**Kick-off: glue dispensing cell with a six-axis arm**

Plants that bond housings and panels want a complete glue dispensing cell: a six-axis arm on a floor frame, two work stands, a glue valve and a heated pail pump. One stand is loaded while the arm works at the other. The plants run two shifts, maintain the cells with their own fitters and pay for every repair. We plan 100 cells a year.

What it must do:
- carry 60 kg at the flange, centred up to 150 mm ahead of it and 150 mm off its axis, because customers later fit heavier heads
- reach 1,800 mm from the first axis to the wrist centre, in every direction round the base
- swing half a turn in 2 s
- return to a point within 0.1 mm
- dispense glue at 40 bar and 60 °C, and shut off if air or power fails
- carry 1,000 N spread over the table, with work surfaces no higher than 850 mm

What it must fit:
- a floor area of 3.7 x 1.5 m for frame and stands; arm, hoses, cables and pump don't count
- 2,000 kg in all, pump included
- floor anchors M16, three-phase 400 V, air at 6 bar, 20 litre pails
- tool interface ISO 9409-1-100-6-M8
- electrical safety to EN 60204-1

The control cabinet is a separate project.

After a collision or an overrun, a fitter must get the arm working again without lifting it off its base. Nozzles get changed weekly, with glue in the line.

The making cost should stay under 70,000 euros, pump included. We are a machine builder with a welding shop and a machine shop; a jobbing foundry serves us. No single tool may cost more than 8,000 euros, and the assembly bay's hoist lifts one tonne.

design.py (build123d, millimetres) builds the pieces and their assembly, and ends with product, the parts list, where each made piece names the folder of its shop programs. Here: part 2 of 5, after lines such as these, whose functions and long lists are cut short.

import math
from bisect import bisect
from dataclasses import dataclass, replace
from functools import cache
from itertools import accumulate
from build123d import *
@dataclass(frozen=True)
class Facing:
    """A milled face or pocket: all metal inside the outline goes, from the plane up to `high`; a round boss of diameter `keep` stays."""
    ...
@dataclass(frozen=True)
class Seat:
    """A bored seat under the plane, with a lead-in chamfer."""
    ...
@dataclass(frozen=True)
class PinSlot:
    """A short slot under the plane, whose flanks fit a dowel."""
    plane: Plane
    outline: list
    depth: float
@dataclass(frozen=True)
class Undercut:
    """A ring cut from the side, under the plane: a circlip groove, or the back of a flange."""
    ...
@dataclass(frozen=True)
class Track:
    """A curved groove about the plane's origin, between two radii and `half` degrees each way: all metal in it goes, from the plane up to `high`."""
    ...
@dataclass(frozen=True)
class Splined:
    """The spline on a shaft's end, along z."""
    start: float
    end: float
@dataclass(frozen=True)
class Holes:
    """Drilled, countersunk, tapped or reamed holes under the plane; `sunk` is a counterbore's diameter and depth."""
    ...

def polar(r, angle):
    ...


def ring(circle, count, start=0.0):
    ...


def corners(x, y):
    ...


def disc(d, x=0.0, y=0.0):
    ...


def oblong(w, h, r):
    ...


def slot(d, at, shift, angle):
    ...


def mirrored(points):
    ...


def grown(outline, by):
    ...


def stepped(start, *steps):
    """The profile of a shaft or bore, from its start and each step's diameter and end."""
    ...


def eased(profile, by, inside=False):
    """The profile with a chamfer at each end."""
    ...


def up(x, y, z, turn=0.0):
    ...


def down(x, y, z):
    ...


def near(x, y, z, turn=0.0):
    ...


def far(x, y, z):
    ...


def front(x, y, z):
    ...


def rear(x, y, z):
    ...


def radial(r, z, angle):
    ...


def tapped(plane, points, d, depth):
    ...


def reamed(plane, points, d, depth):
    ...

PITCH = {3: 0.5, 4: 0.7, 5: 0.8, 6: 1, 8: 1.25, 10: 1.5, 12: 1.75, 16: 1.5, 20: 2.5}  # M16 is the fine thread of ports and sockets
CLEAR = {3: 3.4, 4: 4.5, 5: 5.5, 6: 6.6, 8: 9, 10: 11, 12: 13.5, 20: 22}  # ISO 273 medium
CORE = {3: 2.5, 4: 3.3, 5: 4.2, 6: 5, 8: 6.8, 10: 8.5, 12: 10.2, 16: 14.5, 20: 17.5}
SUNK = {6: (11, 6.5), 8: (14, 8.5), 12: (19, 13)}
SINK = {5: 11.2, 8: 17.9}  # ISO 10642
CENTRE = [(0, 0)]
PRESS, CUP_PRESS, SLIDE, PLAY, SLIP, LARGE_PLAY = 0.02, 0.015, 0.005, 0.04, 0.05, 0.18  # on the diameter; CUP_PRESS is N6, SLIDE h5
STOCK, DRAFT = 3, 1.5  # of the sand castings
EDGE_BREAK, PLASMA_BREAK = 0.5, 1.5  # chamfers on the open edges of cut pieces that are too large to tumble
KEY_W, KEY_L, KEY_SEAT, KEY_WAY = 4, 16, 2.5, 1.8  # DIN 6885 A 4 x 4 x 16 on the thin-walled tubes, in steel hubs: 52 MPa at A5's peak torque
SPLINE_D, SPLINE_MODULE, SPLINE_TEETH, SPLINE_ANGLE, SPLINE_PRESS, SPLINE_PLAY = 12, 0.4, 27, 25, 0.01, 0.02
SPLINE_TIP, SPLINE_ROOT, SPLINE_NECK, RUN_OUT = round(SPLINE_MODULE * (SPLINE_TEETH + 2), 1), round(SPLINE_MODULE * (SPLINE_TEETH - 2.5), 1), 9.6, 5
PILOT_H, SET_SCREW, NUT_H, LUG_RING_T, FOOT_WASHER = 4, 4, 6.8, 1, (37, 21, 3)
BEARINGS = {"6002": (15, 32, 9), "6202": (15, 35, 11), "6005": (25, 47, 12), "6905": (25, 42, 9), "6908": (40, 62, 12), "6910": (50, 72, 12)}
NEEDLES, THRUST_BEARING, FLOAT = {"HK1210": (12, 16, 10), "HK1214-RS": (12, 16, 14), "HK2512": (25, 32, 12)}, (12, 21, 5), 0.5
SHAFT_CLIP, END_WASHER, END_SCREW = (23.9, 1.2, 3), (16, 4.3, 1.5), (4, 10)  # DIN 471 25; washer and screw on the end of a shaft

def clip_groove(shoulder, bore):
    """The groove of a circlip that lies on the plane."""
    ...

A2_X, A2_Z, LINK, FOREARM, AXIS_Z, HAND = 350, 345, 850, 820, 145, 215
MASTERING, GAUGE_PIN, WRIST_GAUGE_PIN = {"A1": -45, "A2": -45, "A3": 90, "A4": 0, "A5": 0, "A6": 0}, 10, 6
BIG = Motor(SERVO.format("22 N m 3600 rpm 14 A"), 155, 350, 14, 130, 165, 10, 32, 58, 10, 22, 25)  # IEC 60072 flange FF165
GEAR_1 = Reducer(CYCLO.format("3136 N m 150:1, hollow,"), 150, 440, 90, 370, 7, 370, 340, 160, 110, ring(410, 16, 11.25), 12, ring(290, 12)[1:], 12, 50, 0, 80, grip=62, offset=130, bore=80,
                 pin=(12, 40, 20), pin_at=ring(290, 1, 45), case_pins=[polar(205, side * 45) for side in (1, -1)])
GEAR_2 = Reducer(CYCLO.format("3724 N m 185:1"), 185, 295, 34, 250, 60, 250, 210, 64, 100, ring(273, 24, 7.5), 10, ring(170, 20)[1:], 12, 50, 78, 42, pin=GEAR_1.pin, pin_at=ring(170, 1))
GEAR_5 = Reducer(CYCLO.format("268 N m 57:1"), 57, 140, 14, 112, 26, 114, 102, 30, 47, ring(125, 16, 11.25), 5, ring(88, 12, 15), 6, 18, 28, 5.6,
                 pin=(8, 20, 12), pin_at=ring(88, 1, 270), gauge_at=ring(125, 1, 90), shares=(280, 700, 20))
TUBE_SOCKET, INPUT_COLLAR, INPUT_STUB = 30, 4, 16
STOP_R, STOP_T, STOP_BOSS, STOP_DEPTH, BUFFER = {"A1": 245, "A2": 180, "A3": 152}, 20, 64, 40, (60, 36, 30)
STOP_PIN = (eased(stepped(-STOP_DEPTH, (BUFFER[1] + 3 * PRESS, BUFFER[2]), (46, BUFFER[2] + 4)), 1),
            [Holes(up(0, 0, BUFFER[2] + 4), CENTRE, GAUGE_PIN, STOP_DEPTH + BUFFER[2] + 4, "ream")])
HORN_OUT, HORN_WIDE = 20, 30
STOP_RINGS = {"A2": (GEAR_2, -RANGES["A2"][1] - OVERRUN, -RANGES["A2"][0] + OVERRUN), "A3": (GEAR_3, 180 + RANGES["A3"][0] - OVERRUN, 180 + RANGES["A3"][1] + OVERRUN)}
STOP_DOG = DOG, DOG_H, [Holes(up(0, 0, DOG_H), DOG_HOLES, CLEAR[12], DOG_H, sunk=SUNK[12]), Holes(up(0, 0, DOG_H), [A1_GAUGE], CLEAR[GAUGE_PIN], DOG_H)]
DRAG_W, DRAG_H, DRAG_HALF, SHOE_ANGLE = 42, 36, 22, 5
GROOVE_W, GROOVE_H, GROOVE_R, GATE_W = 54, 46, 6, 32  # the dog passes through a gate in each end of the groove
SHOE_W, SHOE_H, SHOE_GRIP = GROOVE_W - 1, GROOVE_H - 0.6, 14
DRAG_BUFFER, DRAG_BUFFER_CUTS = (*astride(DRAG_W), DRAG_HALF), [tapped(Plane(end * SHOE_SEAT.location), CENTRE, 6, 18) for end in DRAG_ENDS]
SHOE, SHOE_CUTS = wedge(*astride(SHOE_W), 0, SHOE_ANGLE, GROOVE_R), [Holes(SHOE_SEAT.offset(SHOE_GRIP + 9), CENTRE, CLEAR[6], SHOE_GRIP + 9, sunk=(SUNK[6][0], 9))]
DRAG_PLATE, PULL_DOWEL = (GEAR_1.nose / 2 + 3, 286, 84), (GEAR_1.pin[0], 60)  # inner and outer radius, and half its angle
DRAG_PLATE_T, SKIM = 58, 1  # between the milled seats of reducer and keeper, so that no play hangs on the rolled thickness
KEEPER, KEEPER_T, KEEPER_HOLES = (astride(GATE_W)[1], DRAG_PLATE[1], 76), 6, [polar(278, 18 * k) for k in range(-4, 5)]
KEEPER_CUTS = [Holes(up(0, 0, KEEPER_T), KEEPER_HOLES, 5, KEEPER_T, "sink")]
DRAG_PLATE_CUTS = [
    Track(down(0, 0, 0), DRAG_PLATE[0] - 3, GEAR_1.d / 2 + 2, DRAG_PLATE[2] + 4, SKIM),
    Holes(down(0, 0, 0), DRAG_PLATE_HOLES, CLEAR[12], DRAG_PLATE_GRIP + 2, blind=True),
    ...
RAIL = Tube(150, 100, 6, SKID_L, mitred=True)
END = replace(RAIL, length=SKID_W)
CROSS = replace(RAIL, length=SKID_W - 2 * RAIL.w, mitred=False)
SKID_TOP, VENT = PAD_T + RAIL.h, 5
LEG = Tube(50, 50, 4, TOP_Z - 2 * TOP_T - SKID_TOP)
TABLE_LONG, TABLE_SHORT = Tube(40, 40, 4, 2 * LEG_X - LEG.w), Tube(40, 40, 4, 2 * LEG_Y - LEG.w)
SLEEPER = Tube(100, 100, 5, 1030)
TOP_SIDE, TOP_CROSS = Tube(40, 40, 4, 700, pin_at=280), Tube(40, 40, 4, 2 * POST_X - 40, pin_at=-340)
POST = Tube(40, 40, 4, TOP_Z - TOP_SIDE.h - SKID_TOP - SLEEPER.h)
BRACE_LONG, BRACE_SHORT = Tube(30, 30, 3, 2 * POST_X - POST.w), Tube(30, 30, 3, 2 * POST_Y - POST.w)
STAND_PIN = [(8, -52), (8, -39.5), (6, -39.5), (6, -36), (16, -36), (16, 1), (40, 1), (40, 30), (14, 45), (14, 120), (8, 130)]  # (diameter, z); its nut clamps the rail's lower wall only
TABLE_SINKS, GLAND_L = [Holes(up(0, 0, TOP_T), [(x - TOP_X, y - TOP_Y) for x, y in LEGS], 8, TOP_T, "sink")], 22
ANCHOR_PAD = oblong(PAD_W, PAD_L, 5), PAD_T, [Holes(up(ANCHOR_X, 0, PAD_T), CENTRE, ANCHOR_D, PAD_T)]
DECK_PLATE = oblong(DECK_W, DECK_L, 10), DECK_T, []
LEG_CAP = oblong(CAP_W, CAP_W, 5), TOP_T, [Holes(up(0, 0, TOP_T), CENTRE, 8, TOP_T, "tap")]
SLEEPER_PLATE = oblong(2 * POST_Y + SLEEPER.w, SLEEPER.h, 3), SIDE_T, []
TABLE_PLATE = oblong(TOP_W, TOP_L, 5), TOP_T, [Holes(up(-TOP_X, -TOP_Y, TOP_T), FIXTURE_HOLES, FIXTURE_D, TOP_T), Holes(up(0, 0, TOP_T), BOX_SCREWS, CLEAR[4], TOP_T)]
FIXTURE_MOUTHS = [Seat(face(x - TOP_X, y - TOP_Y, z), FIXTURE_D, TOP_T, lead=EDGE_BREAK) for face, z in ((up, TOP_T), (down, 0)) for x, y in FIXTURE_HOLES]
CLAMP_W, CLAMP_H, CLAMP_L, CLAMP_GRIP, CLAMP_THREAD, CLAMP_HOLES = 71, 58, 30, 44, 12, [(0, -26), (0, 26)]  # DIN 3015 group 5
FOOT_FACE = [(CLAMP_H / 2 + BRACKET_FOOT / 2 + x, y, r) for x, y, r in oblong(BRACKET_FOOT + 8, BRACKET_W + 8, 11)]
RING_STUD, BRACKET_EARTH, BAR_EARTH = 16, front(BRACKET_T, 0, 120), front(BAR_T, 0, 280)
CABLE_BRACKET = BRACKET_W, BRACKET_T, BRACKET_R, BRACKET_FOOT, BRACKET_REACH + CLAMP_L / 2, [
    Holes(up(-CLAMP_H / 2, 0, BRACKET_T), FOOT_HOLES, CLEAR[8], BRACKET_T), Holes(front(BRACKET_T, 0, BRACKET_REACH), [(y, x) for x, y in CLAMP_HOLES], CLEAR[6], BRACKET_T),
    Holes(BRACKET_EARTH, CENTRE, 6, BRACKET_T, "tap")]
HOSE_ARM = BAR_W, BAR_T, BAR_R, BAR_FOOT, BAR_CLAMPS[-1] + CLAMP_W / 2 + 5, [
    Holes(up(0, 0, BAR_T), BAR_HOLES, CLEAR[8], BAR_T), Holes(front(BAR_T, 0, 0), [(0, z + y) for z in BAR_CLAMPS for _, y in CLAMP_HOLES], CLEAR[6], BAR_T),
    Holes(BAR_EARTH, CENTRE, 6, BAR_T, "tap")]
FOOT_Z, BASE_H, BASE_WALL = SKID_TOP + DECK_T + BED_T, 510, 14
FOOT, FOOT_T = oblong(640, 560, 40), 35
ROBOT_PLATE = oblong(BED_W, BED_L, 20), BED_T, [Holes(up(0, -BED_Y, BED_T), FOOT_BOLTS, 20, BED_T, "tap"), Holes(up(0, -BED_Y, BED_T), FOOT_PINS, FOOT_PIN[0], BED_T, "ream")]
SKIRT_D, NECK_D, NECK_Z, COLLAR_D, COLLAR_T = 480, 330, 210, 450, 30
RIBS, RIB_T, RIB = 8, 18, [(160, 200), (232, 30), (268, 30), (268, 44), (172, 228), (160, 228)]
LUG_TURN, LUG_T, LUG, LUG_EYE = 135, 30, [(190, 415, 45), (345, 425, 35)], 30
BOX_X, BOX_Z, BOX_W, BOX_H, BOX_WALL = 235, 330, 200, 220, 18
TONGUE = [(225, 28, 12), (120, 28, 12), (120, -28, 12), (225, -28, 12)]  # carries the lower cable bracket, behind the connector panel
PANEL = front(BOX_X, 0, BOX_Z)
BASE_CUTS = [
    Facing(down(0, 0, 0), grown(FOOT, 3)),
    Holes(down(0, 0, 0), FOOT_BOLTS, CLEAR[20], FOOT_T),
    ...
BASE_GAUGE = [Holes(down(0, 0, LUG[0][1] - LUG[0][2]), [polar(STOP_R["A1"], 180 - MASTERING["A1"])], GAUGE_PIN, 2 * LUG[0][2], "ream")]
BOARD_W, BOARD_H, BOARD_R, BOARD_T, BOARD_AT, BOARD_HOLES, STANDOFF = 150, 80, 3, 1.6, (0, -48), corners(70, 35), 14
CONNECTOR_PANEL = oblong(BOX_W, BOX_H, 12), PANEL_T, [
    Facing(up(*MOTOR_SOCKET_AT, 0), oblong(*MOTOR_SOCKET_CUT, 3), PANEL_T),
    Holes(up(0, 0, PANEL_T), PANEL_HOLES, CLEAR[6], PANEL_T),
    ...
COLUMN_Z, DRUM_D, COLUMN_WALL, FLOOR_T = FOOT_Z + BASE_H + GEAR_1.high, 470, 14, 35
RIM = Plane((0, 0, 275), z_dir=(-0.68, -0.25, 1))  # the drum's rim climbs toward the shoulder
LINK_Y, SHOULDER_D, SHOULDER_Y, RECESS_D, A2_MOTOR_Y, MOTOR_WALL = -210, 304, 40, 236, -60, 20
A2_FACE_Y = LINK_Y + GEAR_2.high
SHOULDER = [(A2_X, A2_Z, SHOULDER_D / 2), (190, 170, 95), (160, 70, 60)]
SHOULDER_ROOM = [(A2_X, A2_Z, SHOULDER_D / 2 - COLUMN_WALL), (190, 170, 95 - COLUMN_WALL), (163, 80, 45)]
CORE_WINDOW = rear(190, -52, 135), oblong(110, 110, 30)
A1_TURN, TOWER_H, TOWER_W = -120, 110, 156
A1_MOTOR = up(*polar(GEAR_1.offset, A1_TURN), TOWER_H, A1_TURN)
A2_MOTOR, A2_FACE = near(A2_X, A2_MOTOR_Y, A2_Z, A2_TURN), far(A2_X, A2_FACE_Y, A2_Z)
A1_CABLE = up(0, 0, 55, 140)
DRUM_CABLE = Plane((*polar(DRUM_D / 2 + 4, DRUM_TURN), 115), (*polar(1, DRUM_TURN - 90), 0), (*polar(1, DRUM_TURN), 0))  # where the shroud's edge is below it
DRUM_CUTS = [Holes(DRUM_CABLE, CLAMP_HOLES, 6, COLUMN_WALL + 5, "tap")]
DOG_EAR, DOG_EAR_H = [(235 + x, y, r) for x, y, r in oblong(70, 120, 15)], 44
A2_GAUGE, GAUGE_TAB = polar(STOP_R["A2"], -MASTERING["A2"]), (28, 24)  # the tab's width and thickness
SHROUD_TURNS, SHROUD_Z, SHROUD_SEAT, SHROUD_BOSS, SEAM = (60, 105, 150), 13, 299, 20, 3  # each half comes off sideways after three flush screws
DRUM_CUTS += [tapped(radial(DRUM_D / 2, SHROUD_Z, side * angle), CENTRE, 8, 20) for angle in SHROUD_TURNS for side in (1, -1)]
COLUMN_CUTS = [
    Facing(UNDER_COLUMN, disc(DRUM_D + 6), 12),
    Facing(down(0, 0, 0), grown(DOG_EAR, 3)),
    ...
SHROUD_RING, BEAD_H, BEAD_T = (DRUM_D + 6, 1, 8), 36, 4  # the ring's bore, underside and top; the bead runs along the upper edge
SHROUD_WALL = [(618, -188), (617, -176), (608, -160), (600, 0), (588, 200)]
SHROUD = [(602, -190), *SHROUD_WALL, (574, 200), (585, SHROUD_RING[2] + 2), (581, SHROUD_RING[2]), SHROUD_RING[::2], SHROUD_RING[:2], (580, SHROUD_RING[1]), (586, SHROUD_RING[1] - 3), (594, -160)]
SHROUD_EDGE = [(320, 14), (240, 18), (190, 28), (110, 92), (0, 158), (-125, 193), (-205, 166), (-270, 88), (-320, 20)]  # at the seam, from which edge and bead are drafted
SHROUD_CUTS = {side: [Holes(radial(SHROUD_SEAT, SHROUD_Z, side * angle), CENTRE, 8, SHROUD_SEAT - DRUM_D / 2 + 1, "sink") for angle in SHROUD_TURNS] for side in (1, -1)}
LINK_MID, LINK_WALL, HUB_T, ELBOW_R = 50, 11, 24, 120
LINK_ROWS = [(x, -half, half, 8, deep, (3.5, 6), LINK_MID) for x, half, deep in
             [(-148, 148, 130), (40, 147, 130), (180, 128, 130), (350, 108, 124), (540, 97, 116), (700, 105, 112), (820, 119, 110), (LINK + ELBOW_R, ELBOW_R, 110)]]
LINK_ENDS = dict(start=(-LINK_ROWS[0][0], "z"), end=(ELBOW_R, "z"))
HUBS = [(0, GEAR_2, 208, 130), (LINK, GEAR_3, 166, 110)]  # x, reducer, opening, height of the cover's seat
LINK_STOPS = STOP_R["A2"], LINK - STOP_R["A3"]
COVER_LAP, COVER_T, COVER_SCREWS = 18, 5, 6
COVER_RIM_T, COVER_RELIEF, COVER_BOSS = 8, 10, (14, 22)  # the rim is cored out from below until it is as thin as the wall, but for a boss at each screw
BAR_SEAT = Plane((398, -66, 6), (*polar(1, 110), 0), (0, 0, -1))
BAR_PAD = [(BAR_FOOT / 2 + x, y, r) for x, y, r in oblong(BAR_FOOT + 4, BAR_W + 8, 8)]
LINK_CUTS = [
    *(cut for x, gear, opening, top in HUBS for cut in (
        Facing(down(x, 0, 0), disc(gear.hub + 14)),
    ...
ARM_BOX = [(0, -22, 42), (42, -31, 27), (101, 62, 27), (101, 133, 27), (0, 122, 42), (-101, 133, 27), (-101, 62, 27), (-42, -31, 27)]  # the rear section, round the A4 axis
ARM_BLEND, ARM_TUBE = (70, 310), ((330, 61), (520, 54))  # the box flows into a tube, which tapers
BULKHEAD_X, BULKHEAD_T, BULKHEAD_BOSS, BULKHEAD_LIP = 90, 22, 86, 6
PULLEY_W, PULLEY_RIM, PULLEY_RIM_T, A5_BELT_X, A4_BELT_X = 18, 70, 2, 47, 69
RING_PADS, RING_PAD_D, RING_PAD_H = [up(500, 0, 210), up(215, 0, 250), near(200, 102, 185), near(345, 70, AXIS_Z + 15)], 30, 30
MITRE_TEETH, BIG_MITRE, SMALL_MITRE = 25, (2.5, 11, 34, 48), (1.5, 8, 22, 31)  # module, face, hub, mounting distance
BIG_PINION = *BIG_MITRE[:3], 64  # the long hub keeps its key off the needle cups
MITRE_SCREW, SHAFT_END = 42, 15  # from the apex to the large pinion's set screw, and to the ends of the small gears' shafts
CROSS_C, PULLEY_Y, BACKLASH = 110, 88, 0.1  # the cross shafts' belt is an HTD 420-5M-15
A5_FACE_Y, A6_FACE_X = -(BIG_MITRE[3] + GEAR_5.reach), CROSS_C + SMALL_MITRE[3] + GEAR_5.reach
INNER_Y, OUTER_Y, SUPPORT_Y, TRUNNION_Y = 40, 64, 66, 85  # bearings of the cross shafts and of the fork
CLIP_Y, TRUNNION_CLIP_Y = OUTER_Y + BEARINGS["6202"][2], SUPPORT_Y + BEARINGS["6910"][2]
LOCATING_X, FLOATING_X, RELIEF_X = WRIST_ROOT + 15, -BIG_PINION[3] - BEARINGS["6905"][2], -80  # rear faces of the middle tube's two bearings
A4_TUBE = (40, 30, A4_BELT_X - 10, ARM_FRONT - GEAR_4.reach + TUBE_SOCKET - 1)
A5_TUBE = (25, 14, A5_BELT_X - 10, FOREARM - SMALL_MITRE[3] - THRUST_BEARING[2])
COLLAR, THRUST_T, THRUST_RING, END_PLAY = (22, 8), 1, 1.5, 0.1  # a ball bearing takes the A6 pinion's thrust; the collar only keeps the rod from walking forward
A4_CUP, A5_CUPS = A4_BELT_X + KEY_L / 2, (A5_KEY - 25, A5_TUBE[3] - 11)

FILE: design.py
# The A6 motor alone carries the rod's rear end, so the rod is its flexible coupling: 0.1 mm of offset makes under 5 N of side load.
# A bush between two pins in the tube's bore lifts the rod's whirling speed from 2,900 to 10,400 rpm; it runs at 3,060
STEADY_L, STEADY_X, STEADY_PIN = 15, 400, (3, 6)
STEADY_PINS = [STEADY_X + side * (STEADY_L + STEADY_PIN[0] + 0.2) / 2 for side in (-1, 1)]
A4_BEARING_X, A4_BODY, A5_BODY, A5_RELIEF, SHAFT_CLIP_X = BULKHEAD_X + BULKHEAD_LIP, 45, 30, 24.6, FOREARM + LOCATING_X - SHAFT_CLIP[1] - END_PLAY
SEAL_TRACK_X = SHAFT_CLIP_X - 10
A4_OUTSIDE = stepped(A4_TUBE[2], (A4_TUBE[0] - SLIDE, A4_BEARING_X - 2), (A4_TUBE[0] + PRESS / 2, A4_BEARING_X + BEARINGS["6908"][2]), (A4_BODY, A4_TUBE[3] - TUBE_SOCKET), (A4_TUBE[0] - SLIDE, A4_TUBE[3]))
A4_INSIDE = stepped(A4_TUBE[2], (NEEDLES["HK2512"][1] + 0.2, A4_CUP - 1)) + stepped(A4_CUP, (NEEDLES["HK2512"][1] - CUP_PRESS, A4_CUP + NEEDLES["HK2512"][2]), (A4_TUBE[1], A4_TUBE[3]))
A5_OUTSIDE = stepped(A5_TUBE[2], (A5_TUBE[0] - SLIDE, A4_BEARING_X)) + stepped(
    A4_BEARING_X + 1.5, (A5_RELIEF, SEAL_TRACK_X - 1.5)) + stepped(SEAL_TRACK_X, (A5_TUBE[0] - SLIDE, SHAFT_CLIP_X), (SHAFT_CLIP[0], FOREARM + LOCATING_X),
    (A5_TUBE[0] + PRESS / 2, FOREARM + LOCATING_X + BEARINGS["6005"][2]), (A5_BODY, FOREARM + FLOATING_X), (A5_TUBE[0] + PRESS / 2, FOREARM - BIG_PINION[3]), (A5_TUBE[0] - SLIDE, A5_TUBE[3]))
A5_INSIDE = stepped(A5_TUBE[2], (A5_TUBE[1], A5_CUPS[0]), (NEEDLES["HK1210"][1] - CUP_PRESS, A5_TUBE[3]))
JOURNAL, SEAL_TRACK, PULLEY_TOP = 15 + PRESS / 2, 15 - SLIDE, PULLEY_Y + PULLEY_W + PULLEY_RIM_T
CROSS_SPLINES = [Splined(SHAFT_END, SMALL_MITRE[3] - RUN_OUT), Splined(PULLEY_Y + RUN_OUT, PULLEY_TOP - 0.5)]
CROSS_SHAFT = [*stepped(SHAFT_END, (SPLINE_TIP, CROSS_SPLINES[0].end), (SPLINE_NECK, SMALL_MITRE[3]), (JOURNAL, INNER_Y + BEARINGS["6002"][2]), (19, OUTER_Y), (JOURNAL, CLIP_Y), (SEAL_TRACK, PULLEY_Y - 1.5)),
               (14.2, PULLEY_Y), *stepped(PULLEY_Y, (SPLINE_NECK, CROSS_SPLINES[1].start), (SPLINE_TIP, CROSS_SPLINES[1].end))]
FLANGE_D, FLANGE_T, FLANGE_PILOT, FLANGE_CIRCLE = 125, HAND - A6_FACE_X - GEAR_5.high, (63, 6), 100  # ISO 9409-1-100-6-M8
FLANGE_HOLES, FLANGE_PIN = ring(FLANGE_CIRCLE, 6), [polar(FLANGE_CIRCLE / 2, 90)]
FLANGE_BORE = [(GEAR_5.pilot, 0), (GEAR_5.pilot, FLANGE_T - FLANGE_PILOT[1]), (FLANGE_PILOT[0], FLANGE_T - FLANGE_PILOT[1]), (FLANGE_PILOT[0], FLANGE_T)]
FLANGE_CUTS = [
    Holes(up(0, 0, FLANGE_T), GEAR_5.hub_holes, CLEAR[6], FLANGE_T, sunk=SUNK[6]),
    Holes(up(0, 0, FLANGE_T), FLANGE_HOLES, 8, FLANGE_T, "tap"),
    reamed(up(0, 0, FLANGE_T), FLANGE_PIN, 8, 12),
    reamed(down(0, 0, 0), mirrored(GEAR_5.pin_at), GEAR_5.pin[0] + PRESS, 9),
    Facing(down(0, 0, FLANGE_T), slot(WRIST_GAUGE_PIN + PRESS, (0, -FLANGE_D / 2 - 2), 2, 90), FLANGE_T),  # the mastering notch
]

# ---------------------------------------------------------------- dispensing head: origin on the flange, x out of it, z up
ADAPTER_T, ADAPTER_L, ADAPTER_TURN, STEM_D, STEM_CIRCLE, STEM_PAD = 12, 128, 30, 56, 32, front(24, 0, 108)
STEM_HOLES, STEM_PIN_CIRCLE, HEAD_PIN = ring(STEM_CIRCLE, 4, 45 + ADAPTER_TURN), 44, (6, 20, 8)  # the dowels' diameter, length and depth
STEM_PINS = ring(STEM_PIN_CIRCLE, 2, 90 + ADAPTER_TURN)
HEAD_RING_TURN = 100  # nearly along A6, so that the conduit winds either way
ADAPTER = [(FLANGE_PILOT[0] - PLAY, -5), (FLANGE_PILOT[0] - PLAY, 0), (118, 0), (118, ADAPTER_T), (STEM_D + 8, ADAPTER_T), (STEM_D, ADAPTER_T + 4), (STEM_D, ADAPTER_L)]
ADAPTER_CUTS = [Holes(down(0, 0, 0), ring(FLANGE_CIRCLE, 6, ADAPTER_TURN), CLEAR[8], ADAPTER_T), Holes(down(0, 0, 0), [polar(FLANGE_CIRCLE / 2, ADAPTER_TURN - 90)], 8 + SLIP, 8.5, "ream", blind=True),
                tapped(up(0, 0, ADAPTER_L), ring(STEM_CIRCLE, 4, 45), 6, 17), reamed(up(0, 0, ADAPTER_L), ring(STEM_PIN_CIRCLE, 2, 90), HEAD_PIN[0], HEAD_PIN[2]),
                Facing(STEM_PAD, disc(RING_PAD_D)), tapped(STEM_PAD, CENTRE, 10, RING_STUD + 3)]
HEAD_PLATE_T, HEAD_PLATE = 12, [(25, 75, 10), (-25, 75, 10), (-25, -180, 10), (25, -180, 10)]
VALVE_W, VALVE_H, VALVE_Z, VALVE_ROWS, INSULATOR_T = 60, 116, -74, (-30, -104), 5
VALVE_HOLES, VALVE_PINS = [(y, z) for y in (-18, 18) for z in VALVE_ROWS], [(0, z) for z in VALVE_ROWS]
VALVE_X = ADAPTER_L + HEAD_PLATE_T + INSULATOR_T + VALVE_W / 2
INSULATOR = [(y, z - VALVE_H / 2, r) for y, z, r in oblong(50, VALVE_H, 4)], INSULATOR_T, [
    Holes(up(0, 0, INSULATOR_T), VALVE_HOLES + VALVE_PINS, CLEAR[6], INSULATOR_T)]  # keeps the valve's heat out of the wrist
VALVE = oblong(VALVE_W, VALVE_W, 6)
BLOCK, BLOCK_Z, BLOCK_HOLES, GAUGE_D, GAUGE_AT = (95, 64, 95), 38, [(0, 35), (0, 70)], 80, (66, 142)
HEAD_PLATE_CUTS = [
    Holes(up(0, 0, HEAD_PLATE_T), STEM_HOLES, CLEAR[6], HEAD_PLATE_T, sunk=SUNK[6]),
    Holes(up(0, 0, HEAD_PLATE_T), [(y, VALVE_Z + z) for y, z in VALVE_HOLES], CLEAR[6], HEAD_PLATE_T),
    Holes(up(0, 0, HEAD_PLATE_T), STEM_PINS + [(y, VALVE_Z + z) for y, z in VALVE_PINS], HEAD_PIN[0] + PRESS, HEAD_PLATE_T, "ream"),
    Holes(up(0, 0, HEAD_PLATE_T), BLOCK_HOLES, 6, HEAD_PLATE_T, "tap"),
]
# Without air the spring shuts the valve, with 295 N (455 N when open) against 113 N of glue at 40 bar and up to 95 N of seal drag.
# At 6 bar the cylinder opens it with 685 N. The needle meets its seat 2 mm before the piston's 10 mm are used up.
CYLINDER_W, CYLINDER_H, CYLINDER_HOLES, ROD_OUT, STROKE = 54.5, 55, corners(19, 19), 7, 8  # ISO 21287, bore 40
SPRING = {"wire": 3.2, "outer": 24, "active_coils": 6, "free_length": 57, "fitted_length": 42}
ROD_END, SPRING_Z, SPRING_ROOM = -ROD_OUT - STROKE, -SPRING["fitted_length"], (26, 49)
NEEDLE_D, SEAT_D, ROD_SEAL, GLUE_Z, INLET_Z, INLET_THREAD, NOZZLE_THREAD = 6, 4.5, (14, 6), -72, -84, 18, 15
GLAND_D, GLAND_H, GLAND_SEAT, GLAND_Z, WEEP_Z, PORT_RING = 22, 10, 4, -63, -46, (22, 16.2, 1.5)
GLAND = eased([(GLAND_D - PLAY, 0), (GLAND_D - PLAY, GLAND_SEAT), (GLAND_D - 0.5, GLAND_SEAT + 0.5), (GLAND_D - 0.5, GLAND_H)], 0.5), [Holes(up(0, 0, GLAND_H), CENTRE, NEEDLE_D, GLAND_H, "ream")]
# screw-in heater and sensor: thread, its length, sheath, whole length, hexagon
HEATER, SENSOR, PROBE_HEAD = (12, 10, 10, 50, 17), (6, 8, 4, 11, 10), 8
HEATER_SEAT, SENSOR_SEAT = far(-17, -VALVE_W / 2, INLET_Z), far(16, -VALVE_W / 2, -104)
VALVE_BACK = rear(-VALVE_W / 2, 0, 0)
VALVE_CUTS = [
    Holes(up(0, 0, 0), CENTRE, 12, -GLAND_Z, sunk=SPRING_ROOM),
    Seat(up(0, 0, -SPRING_ROOM[1]), GLAND_D, -GLAND_Z - SPRING_ROOM[1], 12, 0),
    Seat(up(0, 0, GLAND_Z), *ROD_SEAL, 12, 0),
    Holes(up(0, 0, GLAND_Z), CENTRE, NEEDLE_D + 0.5, GLAND_Z - GLUE_Z + 2),
    clip_groove(up(0, 0, GLAND_Z + GLAND_H + END_PLAY), GLAND_D),
    tapped(up(0, 0, 0), CYLINDER_HOLES, 5, 13),
    Holes(down(0, 0, -VALVE_H), CENTRE, 16, NOZZLE_THREAD + 2, "tap", blind=True, sunk=(CORE[16], VALVE_H + GLUE_Z)),
    Holes(front(VALVE_W / 2, 0, WEEP_Z), CENTRE, 4, VALVE_W / 2 - 10),  # glue that passes the seal shows here, and stays out of the cylinder
    Holes(front(VALVE_W / 2, 0, INLET_Z), CENTRE, 10, VALVE_W / 2 - 2),
    tapped(front(VALVE_W / 2, 0, INLET_Z), CENTRE, 16, INLET_THREAD + 1),
    tapped(VALVE_BACK, VALVE_HOLES, 6, 15),
    reamed(VALVE_BACK, VALVE_PINS, HEAD_PIN[0], HEAD_PIN[2]),
    Holes(HEATER_SEAT, CENTRE, CORE[HEATER[0]], HEATER[3] + 1, blind=True),
    *(tapped(seat, CENTRE, probe[0], probe[1] + 2 * PITCH[probe[0]]) for seat, probe in ((HEATER_SEAT, HEATER), (SENSOR_SEAT, SENSOR))),
]
# The seat is a piece of its own, so that the nozzle is changed with the valve shut
OUTLET_Z, SEAT_L, NOZZLE_L = -VALVE_H - PORT_RING[2], 26, 108
SEAT_Z, NOZZLE_Z = OUTLET_Z + NOZZLE_THREAD, OUTLET_Z - SEAT_L - PORT_RING[2]
PORT_STUD = [(28, 0), (13.7, 0), (13.7, 4), (16, 4), (16, NOZZLE_THREAD)]
VALVE_SEAT, VALVE_SEAT_BORE = [(28, -SEAT_L), *PORT_STUD], [(SEAT_D, -SEAT_L), (SEAT_D, NOZZLE_THREAD)]
NOZZLE, NOZZLE_BORE = [(9, -NOZZLE_L), (20, 50 - NOZZLE_L), (22, -16), (28, -16), *PORT_STUD], [(6, -NOZZLE_L), (6, -58.6), (8, -58), (8, NOZZLE_THREAD)]
NEEDLE_COLLAR, NEEDLE_SPANNER = 4, 22  # the spring's collar has two flats, by which the needle is tightened in the piston rod
NEEDLE = [(SEAT_D - 2, SEAT_Z - 1), *stepped(SEAT_Z + (NEEDLE_D - PLAY - SEAT_D) / 2, (NEEDLE_D - PLAY, SPRING_Z - NEEDLE_COLLAR), (SPRING["outer"], SPRING_Z), (16, ROD_END), (6, ROD_END + 3), (8, ROD_END + 12))]
NEEDLE_FLATS = [Facing(down(0, side * (NEEDLE_SPANNER / 2 + 7), SPRING_Z + 1), oblong(30, 14, 6), NEEDLE_COLLAR + 2) for side in (1, -1)]
ELBOW_OUT, ELBOW_UP, CUFF_D, CUFF_SOCKET = 26, 49, 42, (12, 33, 32)  # the socket's diameter, height on the cuff and reach
NOZZLE_FLATS = [Facing(up(0, side * 22, -17), oblong(60, 20, 6), 18) for side in (1, -1)]  # for a 24 mm spanner
VALVE_SEAT_CUTS = [*NOZZLE_FLATS, tapped(down(0, 0, -SEAT_L), CENTRE, 16, NOZZLE_THREAD + 1)]
PISTON = [(12, ROD_END), (12, 18), (40, 18), (40, 30)]
BLOCK_GRIP, CYLINDER_PORTS, FITTING_L, SPARE_STROKE = 14, (8, 47), 14, 2
BLOCK_INLET_X, BLOCK_INLETS, BLOCK_PORTS, BLOCK_PORT_Z = 20, (-15, 15), (70, 30), -20

# ---------------------------------------------------------------- pail pump, a bought unit: origin on the floor under its piston
PUMP_AT, RAM_Y, RAM_H, AIR_MOTOR = (1650, 130), 230, 950, (290, 1200)
CABINET, CABINET_AT, CONTROLLER, BUTTON_D = (250, 350, 440), (-225, 355, 920), 72, 29
DOOR_T, DOOR_LOCK, TIE_RODS, TIE_ROD_D = 20, (145, -20), 6, 12
CONTROLLERS, BUTTONS = [(y, z) for y in (-57, 57) for z in (130, -10)], [(y, -125) for y in (-96, -32, 32, 96)]
REGULATOR_AT, REGULATOR_H, AIR_INLET_Z = (100, -420), 110, RAM_H + 50
DUMP_VALVE, DUMP_AT = (60, 50, 70), (REGULATOR_AT[0] + 45, REGULATOR_AT[1], RAM_H - 85)  # in the air motor's supply
DRAIN_Z, DRAIN_OUT = 600, 230  # the drain valve lies opposite the glue hose, and its spout reaches past the pail


# ================================================================ features
def hull(outline):
    """A sketch of the band that is stretched round the circles."""
    with BuildSketch() as sketch:
        if len(outline) == 1:
            with Locations(outline[0][:2]):
                Circle(outline[0][2])
        else:
            with BuildLine():
                for (x, y, r), (start, sweep), (nx, ny, nr) in zip(outline, wraps(outline), outline[1:] + outline[:1]):
                    CenterArc((x, y), r, start, sweep)
                    Line(Vector(x, y) + polar(r, start + sweep), Vector(nx, ny) + polar(nr, start + sweep))
            make_face()
    return sketch.sketch


def wraps(outline):
    """Where the band meets each circle, and how far it wraps it, in degrees."""
    normals = [math.degrees(math.atan2(b[1] - a[1], b[0] - a[0]) - math.acos((a[2] - b[2]) / math.dist(a[:2], b[:2]))) for a, b in zip(outline, outline[1:] + outline[:1])]
    return [(before, (after - before) % 360) for before, after in zip(normals[-1:] + normals, normals)]


def sector(r, start, sweep):
    with BuildSketch() as sketch:
        with BuildLine():
            arc = CenterArc((0, 0), r, start, sweep)
            Polyline(arc @ 1, (0, 0), arc @ 0)
        make_face()
    return sketch.sketch


def bow(inner, outer, half, corner=0.0):
    """A piece of a ring, `half` degrees each way from +x."""
    with BuildSketch() as sketch:
        add(sector(outer, -half, 2 * half))
        Circle(inner, mode=Mode.SUBTRACT)
        if corner:
            fillet(sketch.vertices(), corner)
    return sketch.sketch


@cache
def spline_section(root, tip, play=0.0):
    """Involute teeth between two diameters, one of them at +x."""
    pitch, angle, roll = SPLINE_MODULE * SPLINE_TEETH, math.radians(SPLINE_ANGLE), lambda a: math.tan(a) - a
    thick = SPLINE_MODULE * math.pi / 2 + play
    at = lambda d, k, side: polar(d / 2, 360 * k / SPLINE_TEETH + side * math.degrees(thick / pitch + roll(angle) - roll(math.acos(pitch * math.cos(angle) / d))))
    with BuildSketch() as sketch:
        with BuildLine():
            for k in range(SPLINE_TEETH):
                for side in (-1, 1):
                    ThreePointArc(*[at(d, k, side) for d in (root, (root + tip) / 2, tip)])
                RadiusArc(at(tip, k, -1), at(tip, k, 1), -tip / 2)
                RadiusArc(at(root, k, 1), at(root, k + 1, -1), -root / 2)
        make_face()
    return sketch.sketch


def pad(plane, outline, amount, taper=0.0, mode=Mode.ADD):
    extrude(plane * hull(outline), amount=abs(amount), dir=plane.z_dir * math.copysign(1, amount), taper=taper, mode=mode)


def cut(plane, outline, amount):
    pad(plane, outline, amount, mode=Mode.SUBTRACT)


def turn(profile, plane=Plane.XY, mode=Mode.ADD, blend=0.0):
    """Revolves a closed profile of (diameter, z) about the plane's normal."""
    with BuildSketch(Plane(plane.origin, plane.x_dir, -plane.y_dir)) as sketch:
        with BuildLine():
            Polyline([(d / 2, z) for d, z in profile], close=True)
        make_face()
        if blend:
            fillet([v for v in sketch.vertices() if v.X > 0], blend)
    revolve(sketch.sketch, Axis(plane.origin, plane.z_dir), mode=mode)


def solid(profile):
    return [(0, profile[0][1]), *profile, (0, profile[-1][1])]


def sleeve(outer, inner, z0, z1):
    return [(inner, z0), (outer, z0), (outer, z1), (inner, z1)]


def drafted(plane, outline, amount, edge=0.0):
    """A cast boss that tapers away from the plane, its far edge rounded."""
    with BuildPart() as boss:
        extrude(plane * hull(outline), amount=amount, taper=DRAFT)
        if edge:
            fillet(boss.faces().sort_by(Axis(plane.origin, plane.z_dir))[-1].edges(), edge)
    return boss.part


def gauge_tab(face, at):
    """A cast tab behind the face, for a mastering hole."""
    width, thick = GAUGE_TAB
    return drafted(face.offset(-thick), [(*at, width / 2), (0.7 * at[0], 0.7 * at[1], 0.75 * width)], thick + STOCK)


def flipped(outline):
    """The outline as seen from the other side."""
    return [(x, -y, r) for x, y, r in outline[::-1]]


def drilled(holes):
    """Diameter and depth of the drill."""
    if holes.kind == "tap":
        return CORE[holes.d], holes.depth + holes.blind * 2 * PITCH[holes.d]
    if holes.kind == "sink":
        return CLEAR[holes.d], holes.depth
    return (round(holes.d) - 0.2, holes.depth + holes.blind) if holes.kind == "ream" else (holes.d, holes.depth)


def machine(cuts):
    under = (Align.CENTER, Align.CENTER, Align.MAX)
    for c in cuts:
        if isinstance(c, Facing) and c.keep:
            turn(sleeve(2 * c.outline[0][2], c.keep, 0, c.high), c.plane, Mode.SUBTRACT)
        elif isinstance(c, Facing):
            cut(c.plane, c.outline, c.high)
        elif isinstance(c, Seat):
            turn(solid([(c.d, -c.depth), *([(c.d, -c.lead)] if c.lead else []), (c.d + 2 * c.lead, 0)]), c.plane, Mode.SUBTRACT)
        elif isinstance(c, PinSlot):
            cut(c.plane, c.outline, -c.depth)
        elif isinstance(c, Undercut):
            turn(sleeve(c.outer, c.inner - c.inside, -c.width, 0), c.plane, Mode.SUBTRACT)
        elif isinstance(c, Track):
            extrude(c.plane * bow(c.inner, c.outer, c.half, c.corner), c.high, mode=Mode.SUBTRACT)
        elif isinstance(c, Splined):
            extrude(up(0, 0, c.start) * (hull(disc(SPLINE_D + 1)) - spline_section(SPLINE_ROOT, SPLINE_TIP + 0.1)), c.end - c.start, dir=(0, 0, 1), mode=Mode.SUBTRACT)
        elif c.kind == "sink":
            for p in c.points:
                turn(solid([(CLEAR[c.d], -c.depth), (CLEAR[c.d], (CLEAR[c.d] - SINK[c.d]) / 2), (SINK[c.d] + 2, 1)]), Plane(c.plane.location * Pos(*p)), Mode.SUBTRACT)
        else:
            with Locations(*[c.plane.location * Pos(x, y) for x, y in c.points]):
                for d, depth in dict.fromkeys([(c.d, c.depth), *([drilled(c)] if c.blind else []), *([c.sunk] if c.sunk[0] else [])]):
                    Cylinder(d / 2, depth, align=under, mode=Mode.SUBTRACT)


def keyed_bore(d, z0, z1, key=KEY_W, way=KEY_WAY):
    cut(up(0, 0, z0), disc(d), z1 - z0)
    with Locations((0, 0, z0)):
        Box(round(d) / 2 + way, key, z1 - z0, align=(Align.MIN, Align.CENTER, Align.MIN), mode=Mode.SUBTRACT)


def splined_bore(z0, z1, start, end, play=-SPLINE_PRESS):
    """A hub's bore: toothed from start to end, and plain over the shaft's neck."""
    extrude(up(0, 0, z0) * spline_section(SPLINE_ROOT + SPLINE_MODULE / 2, SPLINE_TIP + SPLINE_MODULE / 2, play), z1 - z0, dir=(0, 0, 1), mode=Mode.SUBTRACT)
    for a, b in ((z0, start), (end, z1)):
        if b > a:
            cut(up(0, 0, a), disc(SPLINE_D + 0.2), b - a)


def set_hole(d, z, angle=180):
    cut(radial(0, z, angle), disc(SET_SCREW), d / 2 + 1)


def end_thread(plane):
    return tapped(plane, CENTRE, END_SCREW[0], END_SCREW[1])


def keyseats(d, places):
    half = (KEY_L - KEY_W) / 2
    return [Facing(Plane((d / 2 - KEY_SEAT, 0, z), (0, 0, 1), (1, 0, 0)), [(-half, 0, KEY_W / 2), (half, 0, KEY_W / 2)], KEY_SEAT + 0.1) for z in places]


def section(x, y0, y1, z0, z1, n, mid, slope, side):
    """The outline across X at x: y0 to y1 wide at height mid, z0 to z1 high. n: 2 an ellipse, 3 full, 6 nearly square; (above, below) if they differ. Both halves lean in from mid by slope, the draft."""
    y, half, edges = (y0 + y1) / 2, (y1 - y0) / 2, []
    for high, power in zip((z1 - mid, z0 - mid), n if isinstance(n, tuple) else (n, n)):
        if abs(high) < 1e-6:
            edges.append(Edge.make_line((x, y1, mid), (x, y0, mid)))
            continue
        lean = min(slope * abs(high), 0.6 * half)
        turns = [k * math.pi / 400 for k in range(401)]
        rise = [abs(math.sin(t)) ** (2 / power) if 0 < k < 400 else 0 for k, t in enumerate(turns)]
        fine = [Vector(x, y + (half - lean * r) * math.copysign(abs(math.cos(t)) ** (2 / power), math.cos(t)), mid + high * r) for t, r in zip(turns, rise)]
        run = [0, *accumulate((b - a).length for a, b in zip(fine, fine[1:]))]
        spots = [(bisect(run, s := run[-1] * k / 12) - 1, s) for k in range(1, 12)]
        points = [fine[0], *(fine[i] + (fine[i + 1] - fine[i]) * ((s - run[i]) / (run[i + 1] - run[i])) for i, s in spots), fine[-1]]
        ways = [Vector(0, -lean, way * high).normalized() * (run[-1] / 12) for way in (1, -1)]
        edges.append(Edge.make_spline(points, ways, parameters=list(range(13)), scale=False))
    return Wire([edges[side < 0], Edge.make_line((x, y0, mid), (x, y1, mid))] if side else edges)


def rounded(s, depth, how):
    """Rows that close the end s over depth: a "dome", a barrel about "y" or "z" (which narrows at its tip, for draft), or "flat" with an edge of that radius."""
    x, y0, y1, z0, z1, n, mid = s
    y, out = (y0 + y1) / 2, []
    for f in (0.12, 0.2, 0.3, 0.4, 0.5, 0.6, 0.7, 0.8, 0.87, 0.93, 0.97, 0.99, 1):
        fy, fz = {"dome": (f, f), "y": (1, f), "z": (f, 1 - (1 - f) ** 4 * 1.3), "flat": (1, 1)}[how]
        edge = abs(depth) * (1 - f) * (how == "flat")
        out.append((x + depth * (1 - math.sqrt(1 - f * f)), y + (y0 - y) * fy + edge, y + (y1 - y) * fy - edge, mid + (z0 - mid) * fz + edge, mid + (z1 - mid) * fz - edge, n, mid))
    return out


def even(rows):
    """Rows at even steps, on curves that pass through the given ones and never overshoot them: a loft through uneven sections bulges."""
    flat = [(*r[:5], *(r[5] if isinstance(r[5], tuple) else (r[5], r[5])), r[6]) for r in rows]
    steps = [math.hypot(b[0] - a[0], max(abs(v - u) for u, v in zip(a[1:5], b[1:5]))) for a, b in zip(flat, flat[1:])]
    rates = [[(v - u) / h for u, v in zip(a, b)] for a, b, h in zip(flat, flat[1:], steps)]
    slopes = [rates[0], *([2 * p * q / (p + q) if p * q > 0 else 0 for p, q in zip(a, b)] for a, b in zip(rates, rates[1:])), rates[-1]]
    out, count = [], min(max(round(sum(steps) / 15), 20), 40)
    for i in range(count):
        s, k = i * sum(steps) / (count - 1), 0
        while k < len(steps) - 1 and s > steps[k]:
            s, k = s - steps[k], k + 1
        t, h = s / steps[k], steps[k]
        r = [(1 + 2 * t) * (1 - t) ** 2 * a + t * (1 - t) ** 2 * h * p + t * t * (3 - 2 * t) * b + t * t * (t - 1) * h * q for a, b, p, q in zip(flat[k], flat[k + 1], slopes[k], slopes[k + 1])]
        out.append((*r[:5], (r[5], r[6]), r[7]))
    return out


def laid(rows, wall, start, end, past):
    rows = [(*r[:5], r[5] if len(r) > 5 else 2.5, r[6] if len(r) > 6 else (r[3] + r[4]) / 2) for r in rows]
    if wall:
        slope = lambda k, i: (rows[min(k + 1, len(rows) - 1)][i] - rows[max(k - 1, 0)][i]) / (rows[min(k + 1, len(rows) - 1)][0] - rows[max(k - 1, 0)][0])
        rows = [(r[0], *(r[i] + wall * math.hypot(1, slope(k, i)) * (1 if i % 2 else -1) for i in range(1, 5)), *r[5:]) for k, r in enumerate(rows)]
    for way, how in ((1, start), (-1, end)):
        first, rest = (rows[0], rows[1:]) if way > 0 else (rows[-1], rows[-2::-1])
        first = (first[0] + way * (wall if how else -past * bool(wall)), *first[1:])
        rows = ((rounded(first, way * max(how[0] - wall, 1), how[1]) if how else [first]) + rest)[::way]
    return even(rows)

def body(rows, wall=0.0, start=None, end=None, side=0, past=1.0, draft=1.5, at=Plane.XY):
    """A smooth solid along X through rows (x, y0, y1, z0, z1, n, mid); n and mid may be left off; mid = z0 (a flat bottom) is for solid bodies with square or dome ends only.
    start, end: (depth, "dome", "y", "z" or "flat") closes that end inside the first or last x, round or with an edge radius, and the next row lies further in than depth; None cuts it square and leaves it open.
    With wall: the room inside, which runs past an open end. side: 1 or -1 gives only what lies above or below mid; a room then reaches 1 past it, so that a half shell is the one less the other. at: where X, Y and Z lie."""
    rows = [(*r[:6], r[6] - side * bool(wall)) for r in laid(rows, wall, start, end, past)]
    near = [(rows[max(k - 1, 0)], rows[min(k + 1, len(rows) - 1)]) for k in range(len(rows))]
    steep = [min(math.hypot(1, max(abs(b[1] - a[1]), abs(b[2] - a[2])) / (b[0] - a[0])), 4) for a, b in near]
    return Solid.make_loft([at * section(*r, math.tan(math.radians(draft)) * s, side) for r, s in zip(rows, steep)])


# ================================================================ skid and stands
def tube_holes(t):
    """A vent for the welder in the underside, and the hole of a locating pin."""
    return [Holes(down(0, 0, -t.h / 2), CENTRE, VENT, t.wall)] + ([Holes(up(t.pin_at, 0, t.h / 2), CENTRE, 16.1, t.wall), Holes(down(t.pin_at, 0, -t.h / 2), CENTRE, 8.4, t.wall)] if t.pin_at else [])


def tube(t):
    with BuildPart() as part:
        with BuildSketch(Plane.YZ):
            RectangleRounded(t.w, t.h, 1.5 * t.wall)
            RectangleRounded(t.w - 2 * t.wall, t.h - 2 * t.wall, 0.5 * t.wall, mode=Mode.SUBTRACT)
        extrude(amount=t.length / 2, both=True)
        if t.mitred:
            with BuildSketch():
                Trapezoid(t.length, t.w, 45)
            extrude(amount=t.h, both=True, mode=Mode.INTERSECT)
        machine(tube_holes(t))
    return part.part


def plate(outline, thickness, cuts=(), edge=0.0):
    with BuildPart() as part:
        pad(Plane.XY, outline, thickness)
        if edge:
            fillet(part.edges().group_by(Axis.Z)[-1], edge)
        machine(cuts)
    return part.part


def dressed_plate(outline, thickness, cuts, edge=EDGE_BREAK, both=False):
    """A plate with its upper edge broken, or both where the lower one isn't welded all round."""
    with BuildPart() as part:
        pad(Plane.XY, outline, thickness)
        lower, *_, upper = part.edges().group_by(Axis.Z)
        chamfer(upper + lower if both else upper, edge)
        machine(cuts)
    return part.part


def turned(profile, cuts=(), bore=None):
    with BuildPart() as part:
        turn(profile + bore[::-1] if bore else solid(profile))
        machine(cuts)
    return part.part


def make_skid_rail():
    return tube(RAIL)


def make_skid_end():
    return tube(END)


def make_cross_member():
    return tube(CROSS)


def make_table_leg():
    return tube(LEG)


def make_long_table_rail():
    return tube(TABLE_LONG)


def make_short_table_rail():
    return tube(TABLE_SHORT)


def make_sleeper():
    return tube(SLEEPER)


def make_stand_post():
    return tube(POST)


def make_stand_side_rail():
    return tube(TOP_SIDE)


def make_stand_cross_rail():
    return tube(TOP_CROSS)


def make_long_brace():
    return tube(BRACE_LONG)


def make_short_brace():
    return tube(BRACE_SHORT)


def make_anchor_pad():
    return plate(*ANCHOR_PAD)


def make_deck_plate():
    return dressed_plate(*DECK_PLATE, both=True)


def make_robot_plate():
    return dressed_plate(*ROBOT_PLATE, PLASMA_BREAK)


def make_leg_cap():
    return plate(*LEG_CAP)


def make_sleeper_plate():
    return dressed_plate(*SLEEPER_PLATE, both=True)


def make_table_plate():
    with BuildPart() as part:
        add(dressed_plate(*TABLE_PLATE, both=True))
        machine(TABLE_SINKS + FIXTURE_MOUTHS)
    return part.part


def make_locating_pin():
    return turned(eased(STAND_PIN, 1))


# ================================================================ base
@cache
def base_skin():
    with BuildPart() as skin:
        add(drafted(up(0, 0, -STOCK), FOOT, FOOT_T + STOCK, 4))
        under = BASE_H - COLLAR_T - STOCK
        turn(solid([(SKIRT_D + 24, FOOT_T - 1), (SKIRT_D, FOOT_T + 6), (NECK_D + 8, NECK_Z - 14), (NECK_D, NECK_Z + 10), (NECK_D, under - 40), (NECK_D + 12, under - 14), (NECK_D + 40, under),
                    (COLLAR_D, under), (COLLAR_D, BASE_H + STOCK)]))
        with BuildSketch(*[Plane.XZ.rotated((0, 0, 360 * k / RIBS)) for k in range(RIBS)]):  # gussets
            Polygon(*RIB, align=None)
        extrude(amount=RIB_T / 2, both=True)
        fillet(skin.edges(Select.NEW), 6)
        lug = Plane.XZ.rotated((0, 0, LUG_TURN)).offset(-LUG_T / 2)  # lifting lug
        pad(lug, LUG, LUG_T)
        cut(lug, disc(LUG_EYE, *LUG[1][:2]), LUG_T)
        pad(PANEL.offset(STOCK), oblong(BOX_W, BOX_H, 12), -BOX_X / 2)  # connector box
    return skin.part


@cache
def base_room():
    with BuildPart() as room:
        skirt, neck = SKIRT_D - 2 * BASE_WALL, NECK_D - 2 * BASE_WALL
        turn(solid([(skirt, -STOCK), (skirt, FOOT_T), (neck + 8, NECK_Z - 18), (neck, NECK_Z + 8), (neck, BASE_H + STOCK)]))
        pad(PANEL.offset(STOCK), oblong(BOX_W - 2 * BOX_WALL, BOX_H - 2 * BOX_WALL, 14), -BOX_X / 2 - 10)
        cut(up(0, 0, -STOCK), TONGUE, FOOT_T + STOCK)
    return room.part


def casting(skin, room, cuts):
    with BuildPart() as part:
        add(skin)
        add(room, mode=Mode.SUBTRACT)
        machine(cuts)
    return part.part


def make_base():
    return casting(base_skin(), base_room(), BASE_CUTS + BASE_GAUGE)


def make_connector_panel():
    return plate(*CONNECTOR_PANEL)


def make_resolver_board():
    return plate(oblong(BOARD_W, BOARD_H, BOARD_R), BOARD_T, [Holes(up(0, 0, BOARD_T), BOARD_HOLES, 3.2, BOARD_T)])


def angle_bracket(width, t, radius, foot, leg, cuts):
    """A bent flat bar: the foot runs along +x and the leg along +z from the outer corner."""
    with BuildPart() as part:
        with BuildSketch(Plane.XZ) as side:
            Polygon((0, 0), (foot, 0), (foot, t), (t, t), (t, leg), (0, leg), align=None)
            fillet(side.vertices().sort_by_distance((t, t, 0))[0], radius)
            fillet(side.vertices().sort_by_distance((0, 0, 0))[0], radius + t)
        extrude(amount=width / 2, both=True)
        machine(cuts)
    return part.part


def make_cable_bracket():
    return angle_bracket(*CABLE_BRACKET)


def make_hose_arm():
    with BuildPart() as part:
        add(angle_bracket(*HOSE_ARM))
        flanks, tip = part.faces().filter_by(Plane.XZ), part.faces().sort_by(Axis.Z)[-1]
        chamfer(flanks.edges() + tip.edges().filter_by(Axis.Y), EDGE_BREAK)
    return part.part


# ================================================================ end stops
def make_stop_pin():
    return turned(*STOP_PIN)


def make_stop_dog():
    return plate(*STOP_DOG)


def make_drag_shoe():
    with BuildPart() as part:
        pad(up(0, 0, -SHOE_H / 2), SHOE, SHOE_H)
        machine(SHOE_CUTS)
    return part.part


def make_drag_buffer():
    """Polyurethane, 60 Shore D."""
    with BuildPart() as part:
        extrude(bow(*DRAG_BUFFER), DRAG_H / 2, both=True)
        machine(DRAG_BUFFER_CUTS)
    return part.part


def drag_plate_blank():
    with BuildPart() as blank:
        extrude(Pos(0, 0, -SKIM) * bow(*DRAG_PLATE, GROOVE_R), DRAG_PLATE_T + 2 * SKIM)
    return blank.part


def make_drag_plate():
    with BuildPart() as part:
        add(drag_plate_blank())
        machine(DRAG_PLATE_CUTS)
    return part.part


def make_drag_keeper():
    """Laps over the groove, and keeps shoes and buffer down in it."""
    with BuildPart() as part:
        extrude(bow(*KEEPER, GROOVE_R), KEEPER_T)
        machine(KEEPER_CUTS)
    return part.part


def stop_ring_outline(axis):
    (gear, first, last), r = STOP_RINGS[axis], STOP_R[axis]
    lap = math.degrees(math.asin(BUFFER[0] / 2 / r))
    with BuildSketch() as sketch:
        Circle(gear.d / 2)
        for start in (last + lap, first - lap - HORN_WIDE):
            add(sector(r + HORN_OUT, start, HORN_WIDE))
        fillet([v for flank in sketch.edges().filter_by(GeomType.LINE) for v in flank.vertices()], 6)
        Circle(gear.nose / 2 + 1, mode=Mode.SUBTRACT)
    return sketch.sketch


def stop_ring_holes(axis):
    gear = STOP_RINGS[axis][0]
    return [Holes(up(0, 0, STOP_T), gear.case_holes, CLEAR[gear.case_screw], STOP_T)]


def stop_ring(axis, edge=0.0):
    """Lies under the reducer's case screws."""
    with BuildPart() as part:
        extrude(stop_ring_outline(axis), STOP_T)
        if edge:
            chamfer([e for face in part.faces().filter_by(Plane.XY) for e in face.outer_wire().edges()], edge)
        machine(stop_ring_holes(axis))
    return part.part


def make_a2_stop_ring():
    return stop_ring("A2", EDGE_BREAK)


def make_a3_stop_ring():
    return stop_ring("A3")


# ================================================================ column
@cache
def shoulder():
    with BuildPart() as part:
        add(drafted(far(0, 0, 0), SHOULDER, STOCK - A2_FACE_Y, 4))
        add(drafted(near(0, 0, 0), flipped(SHOULDER), SHOULDER_Y, 14))
    return part.part


@cache
def column_skin():
    with BuildPart() as skin:
        pad(up(0, 0, -STOCK), disc(DRUM_D), 2 * A2_Z)
        add(shoulder())
        fillet(skin.edges(Select.NEW), 12)
        split(bisect_by=RIM, keep=Keep.BOTTOM)
        add(shoulder())
        add(drafted(DRUM_CABLE.offset(-10), oblong(CLAMP_L + 14, CLAMP_W + 8, 8), 10))
        add(drafted(up(0, 0, -STOCK), DOG_EAR, DOG_EAR_H + STOCK, 4))
        add(gauge_tab(A2_FACE, A2_GAUGE))
        deep = SHOULDER_Y - A2_MOTOR_Y
        turn(solid([(RECESS_D - 18, STOCK), (RECESS_D - 6, STOCK + 6), (RECESS_D, deep - 8), (RECESS_D + 16, deep), (RECESS_D + 20, deep + 60)]), A2_MOTOR, Mode.SUBTRACT)  # the motor's recess
    return skin.part


@cache
def column_room():
    with BuildPart() as room:
        inside = DRUM_D - 2 * COLUMN_WALL
        turn(solid([(inside, FLOOR_T), (inside, A2_Z + 120)]), blend=10)  # the open well
        add(shoulder(), mode=Mode.SUBTRACT)
        with BuildPart():
            pad(far(0, SHOULDER_Y - COLUMN_WALL - 2, 0), SHOULDER_ROOM, SHOULDER_Y - A2_FACE_Y - 2 * COLUMN_WALL - 2)
            cut(A2_FACE, disc(SHOULDER_D - 8), A2_FACE_Y - SHOULDER_Y)
        pad(*CORE_WINDOW, 130)
        cut(A1_MOTOR.offset(STOCK), oblong(TOWER_W, TOWER_W, 13), -TOWER_H)
        cut(A1_MOTOR.offset(-10), [(x + 30, y, r) for x, y, r in oblong(TOWER_W, TOWER_W, 13)], -TOWER_H)
        cut(A1_CABLE.offset(STOCK), grown(FOOT_FACE, -3), -40)
        pad(up(0, 0, -STOCK), disc(GEAR_1.bore), TOWER_H)  # the harness rises here
        turn(solid([(GEAR_1.shaft + 10, -TOWER_H - STOCK), (GEAR_1.shaft + 10, FLOOR_T - TOWER_H), (BIG.pilot - 2 * STOCK, FLOOR_T - TOWER_H), (BIG.pilot - 2 * STOCK, 10)]), A1_MOTOR)
        add(gear_room(A2_FACE, GEAR_2, BIG, A2_MOTOR_Y - A2_FACE_Y, MOTOR_WALL))
    return room.part


def gear_room(face, gear, motor, deep, wall):
    """The cored room of a reducer, and the hole through the wall that carries its motor."""
    with BuildPart() as room:
        turn(solid([(motor.pilot - 2 * STOCK, -deep - STOCK), (motor.pilot - 2 * STOCK, wall - deep), (gear.spigot - 2 * STOCK, wall - deep), (gear.spigot - 2 * STOCK, STOCK)]), face)
    return room.part


def make_column():
    return casting(column_skin(), column_room(), COLUMN_CUTS + DRUM_CUTS)


@cache
def shroud_skin():
    """The left half."""
    with BuildSketch(Plane.XZ) as above:  # the edge dips under the shoulder
        with BuildLine():
            Spline(*SHROUD_EDGE)
            Polyline(SHROUD_EDGE[-1], (SHROUD_EDGE[-1][0], A2_Z), (SHROUD_EDGE[0][0], A2_Z), SHROUD_EDGE[0])
        make_face()
    with BuildPart() as skin:
        turn([(d + 2 * BEAD_T, z) for d, z in SHROUD_WALL] + [(d - 2, z) for d, z in SHROUD_WALL[::-1]])
        extrude(Pos(0, 0, -BEAD_H) * above.sketch, DRUM_D, dir=(0, *polar(1, DRAFT)), mode=Mode.INTERSECT)
        turn(SHROUD)
        for angle in SHROUD_TURNS:
            pad(radial(DRUM_D / 2, SHROUD_Z, angle), oblong(SHROUD_BOSS, SHROUD_BOSS, 4), SHROUD_SEAT - DRUM_D / 2 - 3)
        extrude(above.sketch, DRUM_D, dir=(0, *polar(1, -DRAFT)), mode=Mode.SUBTRACT)
        cut(Plane.XY, grown(DOG_EAR, 4), DOG_EAR_H)
        split(bisect_by=near(0, SEAM / 2, 0))
    return skin.part


def make_left_shroud():
    with BuildPart() as part:
        add(shroud_skin())
        machine(SHROUD_CUTS[1])
    return part.part


def make_right_shroud():
    return mirror(make_left_shroud(), Plane.XZ)


# ================================================================ link arm
@cache
def link_skin():
    with BuildPart() as skin:
        add(body(LINK_ROWS, **LINK_ENDS))
        for x, gear, opening, top in HUBS:
            lid = opening + 2 * COVER_LAP
            turn(solid([(gear.hub + 4, -STOCK), (gear.hub + 8, 6), (gear.hub + 40, LINK_MID - 10), (lid + 24, LINK_MID + 10), (lid + 4, top - 12), (lid, top + STOCK)]), up(x, 0, 0))
        add(drafted(BAR_SEAT.offset(-12), BAR_PAD, 12 + STOCK - 1))
        for x in LINK_STOPS:
            turn(solid([(STOP_BOSS - 2, -STOCK), (STOP_BOSS, 16)]), up(x, 0, 0))
    return skin.part


@cache
def link_room():
    with BuildPart() as room:
        add(body(LINK_ROWS, LINK_WALL, **LINK_ENDS))
        for x in LINK_STOPS:
            turn(solid([(STOP_BOSS + 12, 0), (STOP_BOSS - 4, STOP_DEPTH + 4), (STOP_BOSS - 12, STOP_DEPTH + 8)]), up(x, 0, 0), Mode.SUBTRACT)
        for x, gear, opening, top in HUBS:
            turn(solid([(gear.hub + 40, 0), (gear.hub + 4, HUB_T + STOCK)]), up(x, 0, 0), Mode.SUBTRACT)  # the hub's floor
            relief = opening + 2 * COVER_RELIEF
            turn(solid([(relief, LINK_MID + 5), (relief, top - COVER_RIM_T - 4), (relief - 8, top - COVER_RIM_T)]), up(x, 0, 0))  # under the cover's rim
            for screw, root in zip(ring(opening + COVER_LAP, COVER_SCREWS), ring(opening + 2 * COVER_LAP, COVER_SCREWS)):
                cut(up(x, 0, top), [(*p, COVER_BOSS[0] / 2) for p in (screw, root)], -COVER_BOSS[1])
            turn(solid([(gear.pilot - 2 * STOCK, -STOCK), (gear.pilot - 2 * STOCK, LINK_MID + 5), (opening, LINK_MID + 5), (opening, top + STOCK)]), up(x, 0, 0))
    return room.part


def make_link_arm():
    return casting(link_skin(), link_room(), LINK_CUTS)


def hub_cover(opening):
    return disc(opening + 2 * COVER_LAP), COVER_T, [Holes(up(0, 0, COVER_T), ring(opening + COVER_LAP, COVER_SCREWS), CLEAR[5], COVER_T)]


def make_shoulder_cover():
    return plate(*hub_cover(HUBS[0][2]))


def make_elbow_cover():
    return plate(*hub_cover(HUBS[1][2]))


# ================================================================ forearm
def smooth(x, x0, x1):
    t = min(max((x - x0) / (x1 - x0), 0), 1)
    return t * t * (3 - 2 * t)


def arm_loft(wall, x0, x1, stations=22, points=48):
    """The forearm's tube, which swells into the belt box at its rear."""
    box = hull(grown(ARM_BOX, -wall)).wire()
    top = box.param_at_point((0, ARM_BOX[4][1] + ARM_BOX[4][2] - wall, 0))
    rim = [box.position_at((top + k / points) % 1) for k in range(points)]
    way, sections = math.copysign(1, -rim[1].X), []
    for x in (x0 + (x1 - x0) * k / (stations - 1) for k in range(stations)):
        t = smooth(x, *ARM_BLEND)
        r = ARM_TUBE[0][1] + (ARM_TUBE[1][1] - ARM_TUBE[0][1]) * smooth(x, ARM_TUBE[0][0], ARM_TUBE[1][0]) - wall
        spots = [p * (1 - t) + Vector(polar(r, 90 + way * 360 * k / points)) * t for k, p in enumerate(rim)]
        sections.append(Wire([Edge.make_spline([Vector(x, p.X, AXIS_Z + p.Y) for p in spots], periodic=True, parameters=list(range(points + 1)))]))
    return Solid.make_loft(sections)
